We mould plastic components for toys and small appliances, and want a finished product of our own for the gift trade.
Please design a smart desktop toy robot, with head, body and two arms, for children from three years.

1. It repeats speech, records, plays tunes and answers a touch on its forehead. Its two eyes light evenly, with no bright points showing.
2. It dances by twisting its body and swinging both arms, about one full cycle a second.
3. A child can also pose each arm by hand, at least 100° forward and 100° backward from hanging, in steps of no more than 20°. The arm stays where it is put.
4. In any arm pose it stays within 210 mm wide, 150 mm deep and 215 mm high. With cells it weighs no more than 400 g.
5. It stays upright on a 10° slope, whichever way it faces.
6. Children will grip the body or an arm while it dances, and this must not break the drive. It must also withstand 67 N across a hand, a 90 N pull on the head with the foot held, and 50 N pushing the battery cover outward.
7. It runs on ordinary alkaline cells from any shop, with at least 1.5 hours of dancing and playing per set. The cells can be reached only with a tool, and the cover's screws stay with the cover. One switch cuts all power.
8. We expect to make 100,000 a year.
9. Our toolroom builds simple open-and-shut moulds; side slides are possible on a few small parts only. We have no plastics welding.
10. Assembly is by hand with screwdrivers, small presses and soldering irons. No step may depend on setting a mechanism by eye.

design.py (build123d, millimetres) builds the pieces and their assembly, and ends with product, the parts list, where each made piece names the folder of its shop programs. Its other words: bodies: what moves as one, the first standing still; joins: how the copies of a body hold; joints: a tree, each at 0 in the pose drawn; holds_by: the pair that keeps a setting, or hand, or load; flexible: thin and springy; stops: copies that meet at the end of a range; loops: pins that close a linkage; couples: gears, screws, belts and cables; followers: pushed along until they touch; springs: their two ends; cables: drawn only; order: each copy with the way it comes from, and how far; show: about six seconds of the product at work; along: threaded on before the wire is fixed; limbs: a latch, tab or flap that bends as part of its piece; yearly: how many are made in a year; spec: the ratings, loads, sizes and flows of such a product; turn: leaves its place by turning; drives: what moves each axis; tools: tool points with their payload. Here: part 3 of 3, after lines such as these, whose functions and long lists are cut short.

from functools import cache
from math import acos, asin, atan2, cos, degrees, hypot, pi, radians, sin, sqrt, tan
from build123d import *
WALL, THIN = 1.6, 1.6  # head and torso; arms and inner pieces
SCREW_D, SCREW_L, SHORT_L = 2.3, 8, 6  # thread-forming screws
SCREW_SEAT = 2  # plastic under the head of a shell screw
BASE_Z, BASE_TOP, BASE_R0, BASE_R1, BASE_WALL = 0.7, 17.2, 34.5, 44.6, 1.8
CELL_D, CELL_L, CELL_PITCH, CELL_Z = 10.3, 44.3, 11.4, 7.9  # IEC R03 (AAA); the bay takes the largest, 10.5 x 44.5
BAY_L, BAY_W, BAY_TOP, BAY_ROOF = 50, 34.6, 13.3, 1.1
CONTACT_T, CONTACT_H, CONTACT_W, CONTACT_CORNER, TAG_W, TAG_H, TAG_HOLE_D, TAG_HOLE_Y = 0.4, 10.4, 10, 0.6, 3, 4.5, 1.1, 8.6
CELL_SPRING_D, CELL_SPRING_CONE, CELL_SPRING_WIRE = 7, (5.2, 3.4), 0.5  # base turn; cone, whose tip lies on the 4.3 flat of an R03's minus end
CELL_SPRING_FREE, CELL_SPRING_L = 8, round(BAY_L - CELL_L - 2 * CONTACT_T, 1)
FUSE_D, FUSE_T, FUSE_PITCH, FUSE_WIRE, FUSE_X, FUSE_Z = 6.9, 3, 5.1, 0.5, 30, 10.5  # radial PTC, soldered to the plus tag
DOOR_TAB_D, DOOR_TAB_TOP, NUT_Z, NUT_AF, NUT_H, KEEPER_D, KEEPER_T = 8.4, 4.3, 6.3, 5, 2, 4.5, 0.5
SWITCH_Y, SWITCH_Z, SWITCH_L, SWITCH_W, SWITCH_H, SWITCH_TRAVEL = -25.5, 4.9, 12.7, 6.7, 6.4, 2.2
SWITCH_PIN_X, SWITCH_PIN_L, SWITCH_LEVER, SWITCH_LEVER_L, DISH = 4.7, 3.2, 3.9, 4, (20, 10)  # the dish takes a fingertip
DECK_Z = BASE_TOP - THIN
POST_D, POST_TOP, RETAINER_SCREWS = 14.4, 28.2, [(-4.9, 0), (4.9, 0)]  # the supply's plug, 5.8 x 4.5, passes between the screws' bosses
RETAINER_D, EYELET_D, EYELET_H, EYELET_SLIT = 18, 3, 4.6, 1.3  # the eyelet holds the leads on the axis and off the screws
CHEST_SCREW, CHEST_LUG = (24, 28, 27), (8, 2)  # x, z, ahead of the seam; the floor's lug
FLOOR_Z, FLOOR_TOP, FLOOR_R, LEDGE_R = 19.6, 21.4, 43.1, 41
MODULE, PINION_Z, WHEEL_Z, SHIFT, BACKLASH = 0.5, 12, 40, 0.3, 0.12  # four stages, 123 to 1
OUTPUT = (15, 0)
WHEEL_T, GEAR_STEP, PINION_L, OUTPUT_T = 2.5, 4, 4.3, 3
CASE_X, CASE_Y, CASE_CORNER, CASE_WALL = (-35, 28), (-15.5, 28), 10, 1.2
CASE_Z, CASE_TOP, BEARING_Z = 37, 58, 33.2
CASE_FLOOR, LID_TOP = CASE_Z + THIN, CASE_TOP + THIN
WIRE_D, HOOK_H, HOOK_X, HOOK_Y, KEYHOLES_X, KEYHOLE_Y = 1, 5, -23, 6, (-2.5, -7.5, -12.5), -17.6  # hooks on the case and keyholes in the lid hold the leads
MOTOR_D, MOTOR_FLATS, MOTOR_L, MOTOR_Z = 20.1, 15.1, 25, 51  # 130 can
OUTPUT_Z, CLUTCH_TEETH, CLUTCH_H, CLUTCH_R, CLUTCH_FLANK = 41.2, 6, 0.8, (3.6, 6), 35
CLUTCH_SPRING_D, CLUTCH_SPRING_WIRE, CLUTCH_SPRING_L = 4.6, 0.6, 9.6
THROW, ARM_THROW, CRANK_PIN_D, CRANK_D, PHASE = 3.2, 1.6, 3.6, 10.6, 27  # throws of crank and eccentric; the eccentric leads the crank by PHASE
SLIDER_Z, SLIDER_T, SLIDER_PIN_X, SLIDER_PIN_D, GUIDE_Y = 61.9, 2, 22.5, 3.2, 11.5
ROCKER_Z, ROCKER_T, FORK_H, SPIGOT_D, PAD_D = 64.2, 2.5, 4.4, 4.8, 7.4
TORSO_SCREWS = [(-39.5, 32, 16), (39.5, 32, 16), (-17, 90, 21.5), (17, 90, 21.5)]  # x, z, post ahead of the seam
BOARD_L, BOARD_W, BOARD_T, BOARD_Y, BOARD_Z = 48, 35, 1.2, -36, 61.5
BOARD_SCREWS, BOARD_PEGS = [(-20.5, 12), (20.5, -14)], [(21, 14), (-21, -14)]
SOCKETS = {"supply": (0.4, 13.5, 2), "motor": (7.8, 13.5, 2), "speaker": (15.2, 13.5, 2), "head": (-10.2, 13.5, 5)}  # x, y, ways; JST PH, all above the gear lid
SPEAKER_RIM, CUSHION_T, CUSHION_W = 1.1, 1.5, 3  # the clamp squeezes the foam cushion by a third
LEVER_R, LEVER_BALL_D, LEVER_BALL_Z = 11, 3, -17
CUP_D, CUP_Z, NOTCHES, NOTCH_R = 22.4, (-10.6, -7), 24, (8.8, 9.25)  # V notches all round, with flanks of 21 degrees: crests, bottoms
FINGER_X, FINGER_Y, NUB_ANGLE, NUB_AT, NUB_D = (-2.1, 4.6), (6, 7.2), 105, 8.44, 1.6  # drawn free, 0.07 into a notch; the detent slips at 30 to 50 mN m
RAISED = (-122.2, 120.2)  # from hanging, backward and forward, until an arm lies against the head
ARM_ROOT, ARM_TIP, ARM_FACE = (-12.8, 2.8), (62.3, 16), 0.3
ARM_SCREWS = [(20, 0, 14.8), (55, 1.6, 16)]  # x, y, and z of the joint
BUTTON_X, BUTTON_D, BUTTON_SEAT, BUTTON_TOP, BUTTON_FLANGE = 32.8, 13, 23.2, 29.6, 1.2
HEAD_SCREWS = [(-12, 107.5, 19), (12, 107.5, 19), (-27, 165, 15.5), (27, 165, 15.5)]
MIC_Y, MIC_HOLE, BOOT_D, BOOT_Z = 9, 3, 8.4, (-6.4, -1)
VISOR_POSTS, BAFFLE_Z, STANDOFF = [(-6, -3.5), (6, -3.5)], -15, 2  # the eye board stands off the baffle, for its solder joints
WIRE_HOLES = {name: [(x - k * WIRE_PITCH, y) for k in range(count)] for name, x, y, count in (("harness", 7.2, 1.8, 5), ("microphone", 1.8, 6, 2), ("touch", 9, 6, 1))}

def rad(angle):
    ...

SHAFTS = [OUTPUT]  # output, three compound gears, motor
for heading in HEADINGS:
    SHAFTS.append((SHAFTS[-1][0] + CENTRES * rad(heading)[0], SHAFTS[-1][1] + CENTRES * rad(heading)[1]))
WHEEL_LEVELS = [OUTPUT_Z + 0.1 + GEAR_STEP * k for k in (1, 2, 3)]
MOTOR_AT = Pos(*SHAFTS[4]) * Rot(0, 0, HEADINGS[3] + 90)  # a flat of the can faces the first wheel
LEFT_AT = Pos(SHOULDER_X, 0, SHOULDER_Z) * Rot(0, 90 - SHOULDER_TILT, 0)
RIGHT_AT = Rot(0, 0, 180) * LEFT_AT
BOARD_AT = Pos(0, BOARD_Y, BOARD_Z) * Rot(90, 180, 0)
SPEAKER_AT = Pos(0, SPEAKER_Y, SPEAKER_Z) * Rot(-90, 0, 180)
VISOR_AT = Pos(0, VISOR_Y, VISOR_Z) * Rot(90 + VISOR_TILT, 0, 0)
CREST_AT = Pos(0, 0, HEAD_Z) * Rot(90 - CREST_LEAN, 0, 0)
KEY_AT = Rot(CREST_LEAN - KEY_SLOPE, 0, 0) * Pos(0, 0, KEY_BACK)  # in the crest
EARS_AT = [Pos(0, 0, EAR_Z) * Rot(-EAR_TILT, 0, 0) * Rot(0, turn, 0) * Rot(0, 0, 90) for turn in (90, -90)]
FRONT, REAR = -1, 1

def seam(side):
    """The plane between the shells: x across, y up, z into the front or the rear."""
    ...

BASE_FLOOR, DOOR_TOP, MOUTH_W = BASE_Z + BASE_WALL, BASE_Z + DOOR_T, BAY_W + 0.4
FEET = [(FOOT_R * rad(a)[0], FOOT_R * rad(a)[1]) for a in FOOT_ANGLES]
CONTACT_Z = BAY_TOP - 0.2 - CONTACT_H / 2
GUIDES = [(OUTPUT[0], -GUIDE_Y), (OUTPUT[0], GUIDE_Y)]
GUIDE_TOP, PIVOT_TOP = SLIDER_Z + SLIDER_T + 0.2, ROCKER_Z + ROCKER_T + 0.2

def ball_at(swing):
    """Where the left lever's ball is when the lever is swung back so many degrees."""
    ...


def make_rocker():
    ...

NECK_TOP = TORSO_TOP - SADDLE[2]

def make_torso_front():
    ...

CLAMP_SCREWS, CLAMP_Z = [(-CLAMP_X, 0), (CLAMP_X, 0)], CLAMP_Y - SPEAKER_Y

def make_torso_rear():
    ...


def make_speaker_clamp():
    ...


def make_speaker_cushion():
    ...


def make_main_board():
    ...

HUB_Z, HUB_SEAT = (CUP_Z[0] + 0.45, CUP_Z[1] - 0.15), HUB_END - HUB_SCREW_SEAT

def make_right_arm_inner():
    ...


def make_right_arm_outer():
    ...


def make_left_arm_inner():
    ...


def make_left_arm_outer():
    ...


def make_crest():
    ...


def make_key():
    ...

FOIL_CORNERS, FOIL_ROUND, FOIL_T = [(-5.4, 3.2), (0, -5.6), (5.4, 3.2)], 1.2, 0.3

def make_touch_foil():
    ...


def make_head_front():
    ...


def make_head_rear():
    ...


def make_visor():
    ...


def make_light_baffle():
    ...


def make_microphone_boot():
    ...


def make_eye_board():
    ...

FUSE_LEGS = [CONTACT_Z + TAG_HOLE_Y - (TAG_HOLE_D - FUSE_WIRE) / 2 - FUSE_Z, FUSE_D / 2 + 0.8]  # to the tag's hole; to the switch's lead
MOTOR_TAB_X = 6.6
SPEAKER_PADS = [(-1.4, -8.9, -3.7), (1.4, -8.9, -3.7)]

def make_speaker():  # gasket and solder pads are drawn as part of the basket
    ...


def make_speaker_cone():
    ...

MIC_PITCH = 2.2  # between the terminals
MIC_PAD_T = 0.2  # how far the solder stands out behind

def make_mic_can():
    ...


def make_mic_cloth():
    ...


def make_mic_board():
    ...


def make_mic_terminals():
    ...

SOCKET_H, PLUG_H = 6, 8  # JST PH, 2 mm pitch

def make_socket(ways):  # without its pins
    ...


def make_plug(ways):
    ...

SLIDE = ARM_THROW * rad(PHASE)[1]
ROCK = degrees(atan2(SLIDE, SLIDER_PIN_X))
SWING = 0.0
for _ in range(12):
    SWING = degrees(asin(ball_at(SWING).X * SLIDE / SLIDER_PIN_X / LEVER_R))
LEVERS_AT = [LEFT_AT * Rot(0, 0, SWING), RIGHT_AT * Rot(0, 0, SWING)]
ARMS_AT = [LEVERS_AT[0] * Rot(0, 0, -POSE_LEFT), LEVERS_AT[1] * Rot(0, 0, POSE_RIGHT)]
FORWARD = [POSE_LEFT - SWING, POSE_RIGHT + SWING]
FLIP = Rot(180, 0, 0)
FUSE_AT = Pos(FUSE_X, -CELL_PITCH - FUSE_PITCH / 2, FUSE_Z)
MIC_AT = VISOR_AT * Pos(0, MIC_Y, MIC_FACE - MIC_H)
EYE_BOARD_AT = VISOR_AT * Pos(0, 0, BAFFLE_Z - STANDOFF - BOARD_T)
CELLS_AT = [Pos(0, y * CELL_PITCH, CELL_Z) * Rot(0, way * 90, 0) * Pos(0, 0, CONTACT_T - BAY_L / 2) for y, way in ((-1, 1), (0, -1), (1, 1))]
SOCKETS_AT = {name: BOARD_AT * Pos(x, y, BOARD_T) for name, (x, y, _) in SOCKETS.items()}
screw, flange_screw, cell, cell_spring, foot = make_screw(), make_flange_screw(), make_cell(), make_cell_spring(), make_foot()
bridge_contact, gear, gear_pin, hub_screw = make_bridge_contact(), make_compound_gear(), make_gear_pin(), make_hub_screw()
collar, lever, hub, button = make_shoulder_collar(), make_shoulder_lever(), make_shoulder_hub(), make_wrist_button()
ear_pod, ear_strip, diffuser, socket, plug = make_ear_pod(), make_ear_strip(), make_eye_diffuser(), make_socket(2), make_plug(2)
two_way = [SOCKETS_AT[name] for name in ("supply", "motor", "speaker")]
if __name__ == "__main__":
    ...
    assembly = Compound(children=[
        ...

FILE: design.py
        *[Pos(*at, GUIDE_TOP) * flange_screw for at in GUIDES],  # Slider screw
        Pos(0, 0, ROCKER_Z) * Rot(0, 0, ROCK) * make_rocker(),  # Rocker-1
        Pos(0, 0, PIVOT_TOP) * flange_screw,  # Rocker screw-1
        make_torso_front(),  # Torso front-1
        make_torso_rear(),  # Torso rear-1
        *[seam(REAR) * Pos(x, z, SCREW_SEAT - ahead) * screw for x, z, ahead in TORSO_SCREWS],  # Torso screw
        seam(REAR) * Pos(-CHEST_SCREW[0], CHEST_SCREW[1], CHEST_LUG[1] - CHEST_SCREW[2]) * screw,  # Chest screw-1
        BOARD_AT * make_main_board(),  # Main board-1
        *[BOARD_AT * Pos(*at, BOARD_T) * screw for at in BOARD_SCREWS],  # Board screw
        *[at * socket for at in two_way],  # Socket
        *[at * plug for at in two_way],  # Plug
        SOCKETS_AT["head"] * make_socket(5),  # Harness socket-1
        SOCKETS_AT["head"] * make_plug(5),  # Harness plug-1
        SPEAKER_AT * make_speaker(),  # Speaker-1
        SPEAKER_AT * make_speaker_cone(),  # Speaker cone-1
        SPEAKER_AT * Pos(0, 0, -SPEAKER_RIM - CUSHION_T) * make_speaker_cushion(),  # Speaker cushion-1
        SPEAKER_AT * make_speaker_clamp(),  # Speaker clamp-1
        *[SPEAKER_AT * Pos(*at, CLAMP_Z - THIN) * FLIP * screw for at in CLAMP_SCREWS],  # Clamp screw
        *[at * collar for at in (LEFT_AT, RIGHT_AT)],  # Shoulder collar
        *[at * lever for at in LEVERS_AT],  # Shoulder lever
        *[at * hub for at in ARMS_AT],  # Shoulder hub
        *[at * Pos(0, 0, HUB_SEAT) * FLIP * hub_screw for at in ARMS_AT],  # Hub screw
        ARMS_AT[0] * make_left_arm_inner(),  # Left arm inner-1
        ARMS_AT[0] * make_left_arm_outer(),  # Left arm outer-1
        ARMS_AT[1] * make_right_arm_inner(),  # Right arm inner-1
        ARMS_AT[1] * make_right_arm_outer(),  # Right arm outer-1
        *[at * Pos(BUTTON_X, 0, BUTTON_SEAT) * button for at in ARMS_AT],  # Wrist button
        *[at * Pos(x, hand * y, z - SCREW_SEAT) * FLIP * screw for at, hand in zip(ARMS_AT, (-1, 1)) for x, y, z in ARM_SCREWS],  # Arm screw
        make_head_front(),  # Head front-1
        make_head_rear(),  # Head rear-1
        *[seam(REAR) * Pos(x, z, SCREW_SEAT - ahead) * screw for x, z, ahead in HEAD_SCREWS],  # Head screw
        CREST_AT * make_crest(),  # Crest-1
        CREST_AT * make_key(),  # Key-1
        CREST_AT * KEY_AT * Pos(0, 0, -FOIL_T) * make_touch_foil(),  # Touch foil-1
        *[at * ear_pod for at in EARS_AT],  # Ear pod
        *[at * ear_strip for at in EARS_AT],  # Ear strip
        VISOR_AT * make_visor(),  # Visor-1
        *[VISOR_AT * Rot(0, 0, turn) * diffuser for turn in (0, 180)],  # Eye diffuser
        VISOR_AT * make_light_baffle(),  # Light baffle-1
        VISOR_AT * Pos(0, MIC_Y) * make_microphone_boot(),  # Microphone boot-1
        MIC_AT * make_mic_can(),  # Microphone-1
        MIC_AT * make_mic_cloth(),  # Microphone cloth-1
        MIC_AT * make_mic_board(),  # Microphone back-1
        MIC_AT * make_mic_terminals(),  # Microphone terminals-1
        EYE_BOARD_AT * make_eye_board(),  # Eye board-1
        *[EYE_BOARD_AT * Pos(*at) * FLIP * screw for at in VISOR_POSTS],  # Visor screw
    ])


def made(name, material, finish, **more):
    return {name: {"folder": name.lower().replace(" ", "_"), "material": material, "finish": finish, **more}}


def copies(name, *numbers):
    return [f"{name}-{k}" for k in numbers]


def spot(at, *xyz):
    return [round(v, 3) for v in (at * Pos(*xyz)).position]


def way(at, *xyz):
    return [round(v, 5) for v in (at * Pos(*xyz)).position - at.position]


def put(*names, source=None, travel=30):
    return {"put": list(names), "from": source, "travel": travel} if source else {"put": list(names)}


UP, DOWN, AHEAD, BEHIND = [0, 0, 1], [0, 0, -1], [0, -1, 0], [0, 1, 0]
WHITE, BLACK, BLUE, NATURAL = "white plastic", "black plastic", "#55b4d4 plastic", "#ece6d2 plastic"
MOTOR, SWITCH = "small brushed DC motor 130, 6 V, 12500 rpm", "slide switch SPDT SS-12D10, 12.7 x 6.7, 2.2 mm travel, lever 4, 2 A"
SPEAKER = "small loudspeaker 28 x 5, 8 ohm, 0.5 W"
MIC, CAPSULE = "electret microphone capsule 6 x 2.7, solder pads, -42 dB", ["Microphone-1", "Microphone cloth-1", "Microphone back-1", "Microphone terminals-1"]
FLANGE_SCREW = {"bought": "flange-head thread-forming screw 2.3 x 6, cross recess", "material": "steel", "finish": "zinc steel", "grams": 0.45,
                "threads": [{"male": True, "d": SCREW_D, "pitch": -1.035, "from": [0, 0, 0], "to": [0, 0, -SHORT_L]}]}
SIDES = [("left", "Left", 1, LEFT_AT), ("right", "Right", 2, RIGHT_AT)]
RATIO = -WHEEL_Z / PINION_Z
BALL_LEAN = degrees(atan2(hypot(ball_at(SWING).X, ball_at(SWING).Y) - ball_at(0).X, ball_at(SWING).Z - ball_at(0).Z))  # the way that a ball rises in its fork
FORKS = [Rot(0, 0, ROCK + turn) * Rot(0, BALL_LEAN, 0) for turn in (0, 180)]
FINGERS = [(f"{side} finger {n}", k, y) for side, _, k, _ in SIDES for n, y in ((1, 1), (2, -1))]
FOOT_COPIES, SPRING_PLATES = copies("Foot", *range(1, len(FEET) + 1)), ("Bridge contact-1", "Bridge contact-2", "End contact-1")
PLUGGED = [*zip(copies("Socket", 1, 2, 3), copies("Plug", 1, 2, 3)), ("Harness socket-1", "Harness plug-1")]
VISOR_IN, CREST_IN = way(VISOR_AT, 0, 0, -1), way(CREST_AT, 0, 0, -1)


def arm_steps(side, name, k, at):
    back = way(at, 0, 0, -1)
    return {"group": f"{side} arm", "steps": [
        put(f"{name} arm outer-1"), put(f"Wrist button-{k}", source=back), put(f"{name} arm inner-1", source=back),
        put(*copies("Arm screw", 2 * k - 1, 2 * k), source=back), put(f"Shoulder collar-{k}", source=back), put(f"Shoulder lever-{k}", source=back),
        put(f"Shoulder hub-{k}", source=back), put(f"Hub screw-{k}", source=back)]}


def wire(colour, d, *points, in_base=0):
    """A stranded lead through (point, heading) pairs, of which the first so many lie in the base."""
    unit = lambda heading: [round(v, 4) for v in Vector(*heading).normalized()]
    return {"d": d, "finish": f"{colour} plastic", "through": [["base" if k < in_base else "torso", [round(v, 2) for v in at], unit(heading)] for k, (at, heading) in enumerate(points)]}


def on(at, xyz, heading):
    return spot(at, *xyz), way(at, *heading)


def in_plug(name, number, heading=-1):
    """Where a lead ends in its plug; number counts from pin 1."""
    return on(SOCKETS_AT[name], (2 * number - 1 - SOCKETS[name][2], 0, PLUG_H - 0.5), (0, 0, heading))


def up_the_case(name, number):
    """The end of a lead: up the case's front, through its keyhole in the lid, and in a bow to its plug."""
    x = KEYHOLES_X[list(SOCKETS).index(name)] + (1.5 - number) * 1.1 * WIRE_D
    end = in_plug(name, number)
    return [((x, KEYHOLE_Y, CASE_TOP - 3), UP), ((x, KEYHOLE_Y, LID_TOP + 1), UP), ((end[0][0], KEYHOLE_Y + 4, end[0][2] - 5), UP), end]


GAP_Z, PIN_TOP, EYELET_TOP = (BAY_TOP + BAY_ROOF + DECK_Z) / 2, SWITCH_Z + SWITCH_H + SWITCH_PIN_L, POST_TOP + EYELET_H  # the leads lie between the bay's roof and the deck
MOTOR_TABS = [on(MOTOR_AT, (x * MOTOR_TAB_X, -1, MOTOR_Z - MOTOR_L - 2.4), (0, -1, 0)) for x in (1, -1)]
HOOKED = CASE_CORNER + WIRE_D / 2 + 0.4  # from the middle of the case's corner to a lead in its hooks
ROUND_THE_CASE = [(HOOK_X + 3, CASE_Y[1] - CASE_CORNER + HOOKED, (-1, 0, 0))] + [
    (CASE_X[0] + CASE_CORNER + HOOKED * c, y + HOOKED * s, (-s, c, 0))
    for y, angles in ((CASE_Y[1] - CASE_CORNER, (90, 135, 180)), (CASE_Y[0] + CASE_CORNER, (180, 215))) for c, s in map(rad, angles)]
LEADS = [
    wire("red", 1, on(FUSE_AT, (0, -FUSE_PITCH / 2 - FUSE_WIRE / 2, FUSE_LEGS[1] - 0.3), (0, -1, 0)), ((24, -22, 14.2), (-1, -0.2, 0)), ((12, -22.6, 14.2), (-1, -0.2, 0)),
         ((SWITCH_PIN_X + 0.6, SWITCH_Y, PIN_TOP - 0.6), (-1, -0.4, 0)), in_base=4),
    wire("red", 1, ((0, SWITCH_Y + 0.3, PIN_TOP - 0.6), BEHIND), ((0, -19.5, GAP_Z), BEHIND), ((0, -5, GAP_Z), BEHIND), ((0, -1.2, 19), UP), ((0.55, -0.2, POST_TOP), UP), ((0.55, -0.2, EYELET_TOP - 1), UP),
         ((0.2, -4.5, CASE_Z - 1.6), AHEAD), ((-1.9, -13.6, CASE_Z - 2), AHEAD), ((-1.9, KEYHOLE_Y, CASE_Z + 2), UP), *up_the_case("supply", 1), in_base=6),
    wire("black", 1, ((-BAY_L / 2, CELL_PITCH, CONTACT_Z + TAG_HOLE_Y), (-1, 0, 0)), ((-29.6, CELL_PITCH - 2.6, 14.4), (-0.2, -1, -0.6)), ((-26, 4, GAP_Z), (1, 0, 0)), ((-6, 10, GAP_Z), (1, 0.1, 0)),
         ((0, 5, GAP_Z), AHEAD), ((-0.2, 1.2, 19), UP), ((-0.55, 0.2, POST_TOP), UP), ((-0.55, 0.2, EYELET_TOP - 1), UP),
         ((-1, -4.5, CASE_Z - 1.6), AHEAD), ((-3.1, -13.6, CASE_Z - 2), AHEAD), ((-3.1, KEYHOLE_Y, CASE_Z + 2), UP), *up_the_case("supply", 2), in_base=8),
    wire("orange", 1, MOTOR_TABS[0], ((-13, -12.5, 24), (1, -1, 0.1)), ((-6.9, KEYHOLE_Y, 33), UP), *up_the_case("motor", 1)),
    wire("blue", 1, MOTOR_TABS[1], ((-26, -10, 23.4), (1, -1, 0)), ((-17, -14, 23.8), (1, -0.4, 0.1)), ((-8.1, KEYHOLE_Y, 33), UP), *up_the_case("motor", 2)),
    *[wire("white", 1, on(SPEAKER_AT, pad, (0, 0, -1)), ((5 - up, 37 - up, 47.5), (1, 0, -0.5)), ((9 - up, 39 - up, 41), (0, 0.3, -1)), ((0, 41.5, 36.5 + up), (-1, 0, 0)), ((-13, 34, 39 + up), (-1, -0.9, 0.1)),
           *[((x, y, CASE_FLOOR + 1.15 + up), heading) for x, y, heading in ROUND_THE_CASE], ((-24, KEYHOLE_Y + 0.4, 44 + up), (1, 0, 0.3)), *up_the_case("speaker", k))
      for k, (pad, up) in enumerate(zip(SPEAKER_PADS, (-0.55, 0.55)), 1)],  # low round the gear case, in its hooks; the slack for opening the back lies behind it
    *[wire(colour, 1, in_plug("head", k, 1), ((4.5 - 1.5 * k, 0, NECK_TOP - 6), UP), ((4.5 - 1.5 * k, 0, NECK_TOP + 12), UP), on(EYE_BOARD_AT, (*hole, 0), (0, 0, 1)))
      for k, (colour, hole) in enumerate(zip(("red", "blue", "yellow", "black", "green"), WIRE_HOLES["harness"]), 1)],
    *[wire(colour, 0.8, on(MIC_AT, (side * MIC_PITCH / 2, 0, -MIC_PAD_T), (0, 0, -1)), on(EYE_BOARD_AT, (x, MIC_Y + 1.6, 2 + STANDOFF), (0, 0, -1)), on(EYE_BOARD_AT, (x, MIC_Y + 2.4, -5), (0, 0, -1)),
           on(EYE_BOARD_AT, (x, MIC_Y - 0.6, -8), (0, -1, 0)), on(EYE_BOARD_AT, (x, y - 0.6, -5), (0, 0, 1)), on(EYE_BOARD_AT, (x, y, 0), (0, 0, 1)))
      for colour, side, (x, y) in zip(("black", "yellow"), (1, -1), WIRE_HOLES["microphone"])],
    wire("green", 0.8, on(CREST_AT * KEY_AT, (0, 0, -FOIL_T), (0, 0, -1)), ((7, -16, 150), (0.2, 0.2, -1)), on(EYE_BOARD_AT, (*WIRE_HOLES["touch"][0], 0), (0, 0, 1))),
]

product = {
    "name": "Smart desktop toy robot",
    "yearly": 100000,
    "pieces": {
        **{k: v for name in ("Base bowl", "Base deck", "Battery door", "Torso floor", "Torso front", "Torso rear", "Speaker clamp", "Shoulder collar", "Left arm inner", "Left arm outer",
                             "Right arm inner", "Right arm outer", "Head front", "Head rear", "Crest", "Ear pod") for k, v in made(name, "ABS", WHITE).items()},
        **{k: v for name in ("Gear case", "Gear lid") for k, v in made(name, "ABS", "light grey plastic").items()},
        **{k: v for name in ("Key", "Ear strip", "Light baffle") for k, v in made(name, "ABS", BLACK).items()},
        **{k: v for name in ("Retainer", "Motor pinion", "Compound gear", "Output gear", "Clutch disc", "Crank", "Eccentric", "Slider", "Rocker", "Shoulder lever", "Shoulder hub")
           for k, v in made(name, "acetal (POM)", NATURAL).items()},
        **made("Wrist button", "ABS", BLUE), **made("Visor", "PC", BLACK), **made("Eye diffuser", "PS", "#6cbad6 plastic"),
        **made("Microphone boot", "silicone", "black rubber"), **made("Speaker cushion", "foam", "black foam"), **made("Touch foil", "copper", "copper"),
        **{k: v for name in ("Bridge contact", "End contact", "Plus contact") for k, v in made(name, "steel DC01", "nickel").items()},
        **made("Clutch spring", "spring steel", "steel"),
        **made("Output shaft", "bolt steel 23MnB4", "zinc steel"),
        **made("Main board", "FR4", "green"), **made("Eye board", "FR4", "green"),
        **{f"{name} screw": {"bought": "TAPPING 2.3x8"} for name in ("Deck", "Retainer", "Lid", "Case", "Torso", "Chest", "Board", "Clamp", "Arm", "Head", "Visor")}, "Hub screw": {"bought": "TAPPING 3x10"},
        **{f"{name} screw": FLANGE_SCREW for name in ("Slider", "Rocker")},
        "Door screw": {"bought": "ISO7045 M2.5x6"}, "Door nut": {"bought": "ISO4032 M2.5"}, "Foot": {"bought": "FOOT 6x1.5"},
        "Door keeper": {"bought": "retaining washer for M2.5 screws, 4.5 x 0.5", "material": "PA6", "finish": NATURAL, "grams": 0.01,
                        "threads": [{"male": False, "d": 2.5, "pitch": 0.45, "from": [0, 0, 0], "to": [0, 0, KEEPER_T]}]},
        "Cell": {"bought": "CELL AAA", "grams": 11.5}, "Gear pin": {"bought": "ISO2338 2x20"},
        "Cell spring": {  # it presses with 5.6 N
            "bought": f"conical compression spring for AAA cells, {CELL_SPRING_D} to {CELL_SPRING_CONE[1]} across, wire {CELL_SPRING_WIRE}, free length {CELL_SPRING_FREE}, 1.8 N/mm",
            "material": "spring steel", "finish": "nickel", "grams": 0.12},
        "Fuse": {"bought": "resettable PTC fuse, radial, 6 V, holds 0.75 A, trips at 1.3 A", "material": "epoxy", "finish": "#d8b020 plastic", "grams": 0.2},
        "Switch body": {"bought": SWITCH, "material": "steel", "finish": "zinc steel", "grams": 1.3},
        "Switch lever": {"bought": SWITCH, "material": "POM", "finish": BLACK, "grams": 0.1},
        "Motor": {"bought": MOTOR, "material": "steel", "finish": "zinc steel", "grams": 16.6},
        "Motor shaft": {"bought": MOTOR, "material": "steel", "finish": "steel", "grams": 0.27},
        "Speaker": {"bought": SPEAKER, "material": "zinc steel", "finish": "zinc steel", "grams": 5.3},
        "Speaker cone": {"bought": SPEAKER, "material": "polyester film", "finish": "black", "grams": 0.16, "flexible": True},
        "Microphone": {"bought": MIC, "material": "aluminium", "finish": "aluminium", "grams": 0.16},
        "Microphone cloth": {"bought": MIC, "material": "polyester cloth", "finish": "black", "grams": 0.001},
        "Microphone back": {"bought": MIC, "material": "glass epoxy board", "finish": "green", "grams": 0.084},
        "Microphone terminals": {"bought": MIC, "material": "tinned copper", "finish": "tin", "grams": 0.004},
        **{name: {"bought": f"JST PH header B{ways}B-PH-K, {ways} ways, 2 A", "material": "PA6", "finish": NATURAL, "grams": grams} for name, ways, grams in (("Socket", 2, 0.12), ("Harness socket", 5, 0.26))},
        **{name: {"bought": f"JST PH plug PHR-{ways}, {ways} ways, 2 A", "material": "PA6", "finish": WHITE, "grams": grams} for name, ways, grams in (("Plug", 2, 0.12), ("Harness plug", 5, 0.28))},
    },
    "bodies": {
        "base": ["Base bowl-1"],
        "switch": ["Switch lever-1"],
        "torso": ["Torso floor-1", "Torso front-1", "Torso rear-1", "Gear case-1", "Gear lid-1", "Motor-1", "Main board-1", "Speaker-1", "Speaker cone-1", "Speaker cushion-1", "Speaker clamp-1", "Rocker screw-1", "Chest screw-1",
                  "Harness socket-1", "Harness plug-1", "Head front-1", "Head rear-1", "Crest-1", "Key-1", "Touch foil-1", "Visor-1", "Light baffle-1", "Microphone boot-1", *CAPSULE, "Eye board-1",
                  *[c for name in ("Slider screw", "Board screw", "Clamp screw", "Shoulder collar", "Ear pod", "Ear strip", "Eye diffuser", "Visor screw") for c in copies(name, 1, 2)],
                  *[c for name in ("Gear pin", "Lid screw", "Case screw", "Socket", "Plug") for c in copies(name, 1, 2, 3)],
                  *copies("Torso screw", 1, 2, 3, 4), *copies("Head screw", 1, 2, 3, 4)],
        "rotor": ["Motor shaft-1", "Motor pinion-1"],
        **{f"gear {k}": [f"Compound gear-{k}"] for k in (1, 2, 3)},
        "crank": ["Output shaft-1", "Clutch disc-1", "Output gear-1", "Clutch spring-1", "Crank-1", "Eccentric-1"],  # the output gear is loose on the shaft, and slips on its face teeth when overloaded
        "slider": ["Slider-1"],
        "rocker": ["Rocker-1"],
        **{f"{side} lever": [f"Shoulder lever-{k}"] for side, _, k, _ in SIDES},
        **{f"{side} arm": [f"{name} arm inner-1", f"{name} arm outer-1", f"Shoulder hub-{k}", f"Hub screw-{k}", f"Wrist button-{k}", *copies("Arm screw", 2 * k - 1, 2 * k)] for side, name, k, _ in SIDES},
    },

    "joins": [
        *[[foot, "Base bowl-1", "glue"] for foot in FOOT_COPIES],  # self-adhesive, like the touch foil
        *[[f"Cell spring-{k}", plate, "crimp"] for k, plate in enumerate(SPRING_PLATES, 1)],
        *[[plate, "Base bowl-1", "press"] for plate in (*SPRING_PLATES, "Plus contact-1")], ["Fuse-1", "Plus contact-1", "solder"],
        *[[part, "Torso front-1", "snap"] for part in ("Shoulder collar-1", "Shoulder collar-2", "Head front-1")],
        ["Motor pinion-1", "Motor shaft-1", "press"], *[[hub, "Output shaft-1", "press"] for hub in ("Clutch disc-1", "Crank-1", "Eccentric-1")],
        *[join for socket, plug in PLUGGED for join in ([socket, "Main board-1", "solder"], [plug, socket, "press"])],
        ["Key-1", "Crest-1", "crimp"], ["Touch foil-1", "Key-1", "glue"], *[[f"Ear strip-{k}", f"Ear pod-{k}", "crimp"] for k in (1, 2)],  # key and strips: pegs melted over with the soldering iron
        ["Microphone-1", "Microphone boot-1", "press"], ["Microphone boot-1", "Light baffle-1", "press"],
    ],
    "joints": [
        {"name": "power", "type": "slide", "on": "base", "moves": "switch", "at": [0, SWITCH_Y, SWITCH_Z], "axis": [1, 0, 0], "range": [0, SWITCH_TRAVEL]},
        {"name": "waist", "type": "hinge", "on": "base", "moves": "torso", "at": [0, 0, FLOOR_Z + 4], "axis": UP},
        {"name": "crank", "type": "hinge", "on": "torso", "moves": "crank", "at": [*OUTPUT, CASE_Z], "axis": UP},
        *[{"name": f"gear {k}", "type": "hinge", "on": "torso", "moves": f"gear {k}", "at": [*SHAFTS[4 - k], WHEEL_LEVELS[3 - k]], "axis": UP} for k in (1, 2, 3)],
        {"name": "rotor", "type": "hinge", "on": "torso", "moves": "rotor", "at": [*SHAFTS[4], MOTOR_Z], "axis": UP},
        {"name": "slider", "type": "slide", "on": "torso", "moves": "slider", "at": [OUTPUT[0], SLIDE, SLIDER_Z + 1], "axis": BEHIND, "range": [-ARM_THROW - SLIDE, ARM_THROW - SLIDE]},
        {"name": "rocker", "type": "hinge", "on": "torso", "moves": "rocker", "at": [0, 0, ROCKER_Z + 1], "axis": UP},
        *[{"name": f"{side} shoulder", "type": "hinge", "on": "torso", "moves": f"{side} lever", "at": spot(at, 0, 0, -3), "axis": way(at, 0, 0, 1)} for side, _, _, at in SIDES],
        {"name": "left arm", "type": "hinge", "on": "left lever", "moves": "left arm", "at": spot(LEFT_AT, 0, 0, -3), "axis": way(LEFT_AT, 0, 0, -1),
         "range": [round(end - FORWARD[0], 1) for end in RAISED], "holds_by": ["Shoulder hub-1", "Shoulder lever-1"]},
        {"name": "right arm", "type": "hinge", "on": "right lever", "moves": "right arm", "at": spot(RIGHT_AT, 0, 0, -3), "axis": way(RIGHT_AT, 0, 0, 1),
         "range": [round(end - FORWARD[1], 1) for end in RAISED], "holds_by": ["Shoulder hub-2", "Shoulder lever-2"]},
    ],
    "stops": [{"joint": f"{side} arm", "at": round(end - pose, 1), "between": [f"{name} arm inner-1", shell]} for (side, name, _, _), pose in zip(SIDES, FORWARD) for end, shell in zip(RAISED, ("Head rear-1", "Head front-1"))],
    "loops": [
        {"between": ["base", "crank"], "type": "slot", "at": [OUTPUT[0] + THROW, 0, BASE_TOP], "axis": UP, "along": [1, 0, 0]},
        {"between": ["slider", "crank"], "type": "slot", "at": [OUTPUT[0] + ARM_THROW * rad(PHASE)[0], SLIDE, SLIDER_Z + 1], "axis": UP, "along": [1, 0, 0]},
        {"between": ["rocker", "slider"], "type": "slot", "at": [SLIDER_PIN_X, SLIDE, ROCKER_Z + 1], "axis": UP, "along": [*rad(ROCK), 0]},
        *[{"between": ["rocker", f"{side} lever"], "type": "slot", "at": spot(at, LEVER_R, 0, LEVER_BALL_Z), "axis": way(fork, 1, 0, 0), "along": way(fork, 0, 0, 1)} for (side, *_), at, fork in zip(SIDES, LEVERS_AT, FORKS)],
    ],
    "couples": [
        {"follows": "gear 3", "drive": "crank", "ratio": RATIO, "between": ["Compound gear-3", "Output gear-1"]},
        {"follows": "gear 2", "drive": "gear 3", "ratio": RATIO, "between": ["Compound gear-2", "Compound gear-3"]},
        {"follows": "gear 1", "drive": "gear 2", "ratio": RATIO, "between": ["Compound gear-1", "Compound gear-2"]},
        {"follows": "rotor", "drive": "gear 1", "ratio": RATIO, "between": ["Motor pinion-1", "Compound gear-1"]},
    ],
    # At 4.5 V and 0.24 A the motor gives 0.55 mN m; four stages of 90% leave 0.045 N m at the crank. The dance takes about a third of that, at the stated speed.
    # The clutch slips at the peak, before the motor stalls.
    "drives": [{"joint": "crank", "by": ["Motor-1", "Motor shaft-1"], "rated": 0.045, "peak": 0.1, "speed": 375, "brake": False}],
    "tools": [{"on": f"{name} arm outer-1", "at": spot(at, ARM_TIP[0] - 1, 0, ARM_TIP[1] + 1), "payload_kg": 0} for (_, name, _, _), at in zip(SIDES, ARMS_AT)],
    "limbs": [{"name": name, "of": f"Shoulder hub-{k}", "box": [[FINGER_X[0] - NUB_D, min(y * (FINGER_Y[0] - 0.4), y * NOTCH_R[1]), HUB_Z[0] - 0.1], [FINGER_X[1], max(y * (FINGER_Y[0] - 0.4), y * NOTCH_R[1]), HUB_Z[1] + 0.1]],
               "at": spot(ARMS_AT[k - 1], FINGER_X[1], y * sum(FINGER_Y) / 2, sum(HUB_Z) / 2), "axis": way(ARMS_AT[k - 1], 0, 0, y), "range": [0, 4.6]} for name, k, y in FINGERS],  # a finger bends as a beam, 0.44 at its nub
    "followers": [{"joint": name, "between": [f"Shoulder hub-{k}", f"Shoulder lever-{k}"], "toward": -1} for name, k, _ in FINGERS],
    "springs": [
        {"copy": "Clutch spring-1", "from": ["crank", [*OUTPUT, OUTPUT_Z + OUTPUT_T]], "to": ["crank", [*OUTPUT, OUTPUT_Z + OUTPUT_T + CLUTCH_SPRING_L]]},
        *[{"copy": f"Cell spring-{k}", "from": ["base", spot(at, 0, 0, 0)], "to": ["base", spot(at, 0, 0, CELL_SPRING_L)]} for k, at in enumerate(CELLS_AT, 1)],
    ],
    # +BATT: three alkaline AAA cells, 4.5 V, 0.4 A while it dances and plays. A resettable fuse of 0.75 A is soldered to the plus tag, ahead of every lead;
    # then the slide switch of 2 A, the waist post, J1 and a guard against reversed cells.
    # +3V0: regulator U1 on the main board, 20 mA, for controller, flash and the microphone's amplifier U5; the microphone's bias comes through two RC filters.
    # Motor, 0.15 to 0.24 A running, 0.4 A when the clutch slips, 0.7 A at the start or stalled: MOSFET Q3 and flywheel diode, J2.
    # The controller reads its current at a shunt and stops it after a second over 0.35 A; its own resettable fuse F1 holds 0.25 A and trips at 0.5 A.
    # Speaker, 0.4 W: amplifier U4, J3. Eyes, 40 mA: MOSFET Q4; touch foil: the controller's touch input. Eyes, foil and microphone by the five leads from J4 through the neck to the eye board.
    # The slide switch is the stop: it cuts every rail. There are no brakes, encoders or fans. The controller's program is not part of this design.
    "cables": LEADS,
    "order": [  # gears, slots, detents and the waist's post and thrust ring are greased as they go in
        put("Base bowl-1"),
        put(*FOOT_COPIES, source=DOWN),
        *[step for k, plate in enumerate(SPRING_PLATES, 1) for step in (
            {"group": f"contact {k}", "steps": [put(plate), put(f"Cell spring-{k}", source=AHEAD, travel=15)]}, put(f"@contact {k}", source=DOWN))],
        put("Plus contact-1", source=DOWN), {"put": ["Fuse-1"], "path": [[1.5, 0, 0], [0, 0, 20]]},
        put(*copies("Door nut", 1, 2), source=UP), put("Switch body-1", "Switch lever-1", source=UP),
        put("Base deck-1", source=UP), put(*copies("Deck screw", 1, 2, 3), source=UP),  # the supply's lead is soldered on first; its plug goes up through post and floor
        put("Torso floor-1", source=UP), {"put": ["Retainer-1"], "path": [[0, 0, 10], [0, -20, 0]]}, put(*copies("Retainer screw", 1, 2), source=UP),
        {"group": "drive", "steps": [
            put("Gear case-1"), put(*copies("Gear pin", 1, 2, 3), source=UP),
            {"group": "output", "steps": [put("Output shaft-1"), put("Clutch disc-1", source=UP), put("Output gear-1", source=UP), put("Clutch spring-1", source=UP)]}, put("@output", source=UP, travel=40),
            {"group": "motor", "steps": [put("Motor-1", "Motor shaft-1"), put("Motor pinion-1", source=UP)]}, put("@motor", source=UP, travel=40),
            *[put(f"Compound gear-{k}", source=UP) for k in (3, 2, 1)],
            put("Gear lid-1", source=UP), put(*copies("Lid screw", 1, 2, 3), source=UP),
            put("Crank-1", source=DOWN), put("Eccentric-1", source=UP)]},
        put("@drive", source=UP, travel=40), put(*copies("Case screw", 1, 2, 3), source=UP),  # one setting pin holds the floor to the deck, another the eccentric to the lid
        put("Slider-1", source=UP), put(*copies("Slider screw", 1, 2), source=UP),  # the setting pins are pulled first: the slider covers the eccentric's notch
        {"group": "chest", "steps": [
            put("Torso front-1"),
            {"group": "board", "steps": [put("Main board-1"), put(*[socket for socket, _ in PLUGGED], source=BEHIND)]},
            put("@board", source=BEHIND, travel=50), put(*copies("Board screw", 1, 2), source=BEHIND, travel=50)]},
        put("@chest", source=AHEAD, travel=60), put("Chest screw-1", source=BEHIND, travel=80),
        *[step for side in SIDES for step in (arm_steps(*side), put(f"@{side[0]} arm", source=BEHIND, travel=110))],
        {"put": ["Rocker-1"], "path": [[0, 0, 5], [0, 60, 0]]}, put("Rocker screw-1", source=UP, travel=50),  # the arms hang down meanwhile, and so hold their levers in line
        put(*copies("Plug", 1, 2, 3), source=BEHIND, travel=80),
        {"group": "head", "steps": [
            put("Head front-1"),
            {"group": "visor", "steps": [put("Visor-1"), put(*copies("Eye diffuser", 1, 2), source=VISOR_IN)]}, put("@visor", source=AHEAD),
            {"group": "baffle", "steps": [
                put("Light baffle-1"), {"group": "microphone", "steps": [put("Microphone boot-1"), put(*CAPSULE, source=VISOR_IN)]}, put("@microphone", source=way(VISOR_AT, 0, 0, 1))]},
            put("@baffle", source=VISOR_IN, travel=50), put("Eye board-1", source=VISOR_IN, travel=40), put(*copies("Visor screw", 1, 2), source=VISOR_IN, travel=40),
            {"group": "crest", "steps": [put("Crest-1"), put("Key-1", source=CREST_IN), put("Touch foil-1", source=CREST_IN)]}, put("@crest", source=BEHIND, travel=60),
            *[step for k, at in enumerate(EARS_AT, 1) for step in (
                {"group": f"ear {k}", "steps": [put(f"Ear pod-{k}"), put(f"Ear strip-{k}", source=way(at, 0, 0, 1))]}, put(f"@ear {k}", source=BEHIND, travel=40))],
            put("Head rear-1", source=BEHIND, travel=50), put(*copies("Head screw", 1, 2, 3, 4), source=BEHIND, travel=70)]},
        put("@head", source=BEHIND, travel=60), put("Harness plug-1", source=BEHIND, travel=80),
        {"group": "back", "steps": [put("Torso rear-1"), put("Speaker-1", "Speaker cone-1", source=AHEAD, travel=60),
                                    *[put(*names, source=AHEAD, travel=60) for names in (["Speaker cushion-1"], ["Speaker clamp-1"], copies("Clamp screw", 1, 2))]]},
        put("@back", source=BEHIND, travel=80), put(*copies("Torso screw", 1, 2, 3, 4), source=BEHIND, travel=70),
        put(*copies("Cell", 1, 2, 3), source=DOWN),
        put(*copies("Door keeper", 1, 2), source=DOWN),  # screws and keepers are on the door before it is swung in
        {"put": ["Battery door-1"], "turn": {"at": [0, -BAY_W / 2, BASE_Z], "axis": [1, 0, 0], "angle": -35}, "from": [0, 0.8, -0.6], "travel": 30},
        put(*copies("Door screw", 1, 2), source=DOWN),
    ],
    "show": [
        {"move": {"power": SWITCH_TRAVEL}, "seconds": 0.3}, {"light": True, "seconds": 0.4},
        {"move": {"crank": 720}, "seconds": 2.2, "steady": True},
        {"move": {"left arm": 45, "right arm": -75}, "seconds": 0.9},
        {"move": {"crank": 1440}, "seconds": 2.2, "steady": True},
    ],
    "spec": {"grams": 295, "volts": 4.5, "watts": 1.8, "run_hours": 1.5, "size": [160, None, 195],
             "work": [{"drive": "crank", "by": "motor", "out": out, "travel": travel, "newtons": needed, "rated": 45} for out, travel, needed in (("waist", 24, 30), ("left shoulder", 25, 4), ("right shoulder", 25, 4))],
             "loads": [{"on": "Right arm outer-1", "newtons": 67, "way": way(ARMS_AT[1], 0, 0, -1), "at": spot(ARMS_AT[1], 60, 0, ARM_TIP[1] + 5)},  # the abuse tests for toys
                       {"on": "Battery door-1", "newtons": 50, "way": DOWN, "at": [0, 0, DOOR_TOP]}]},
}
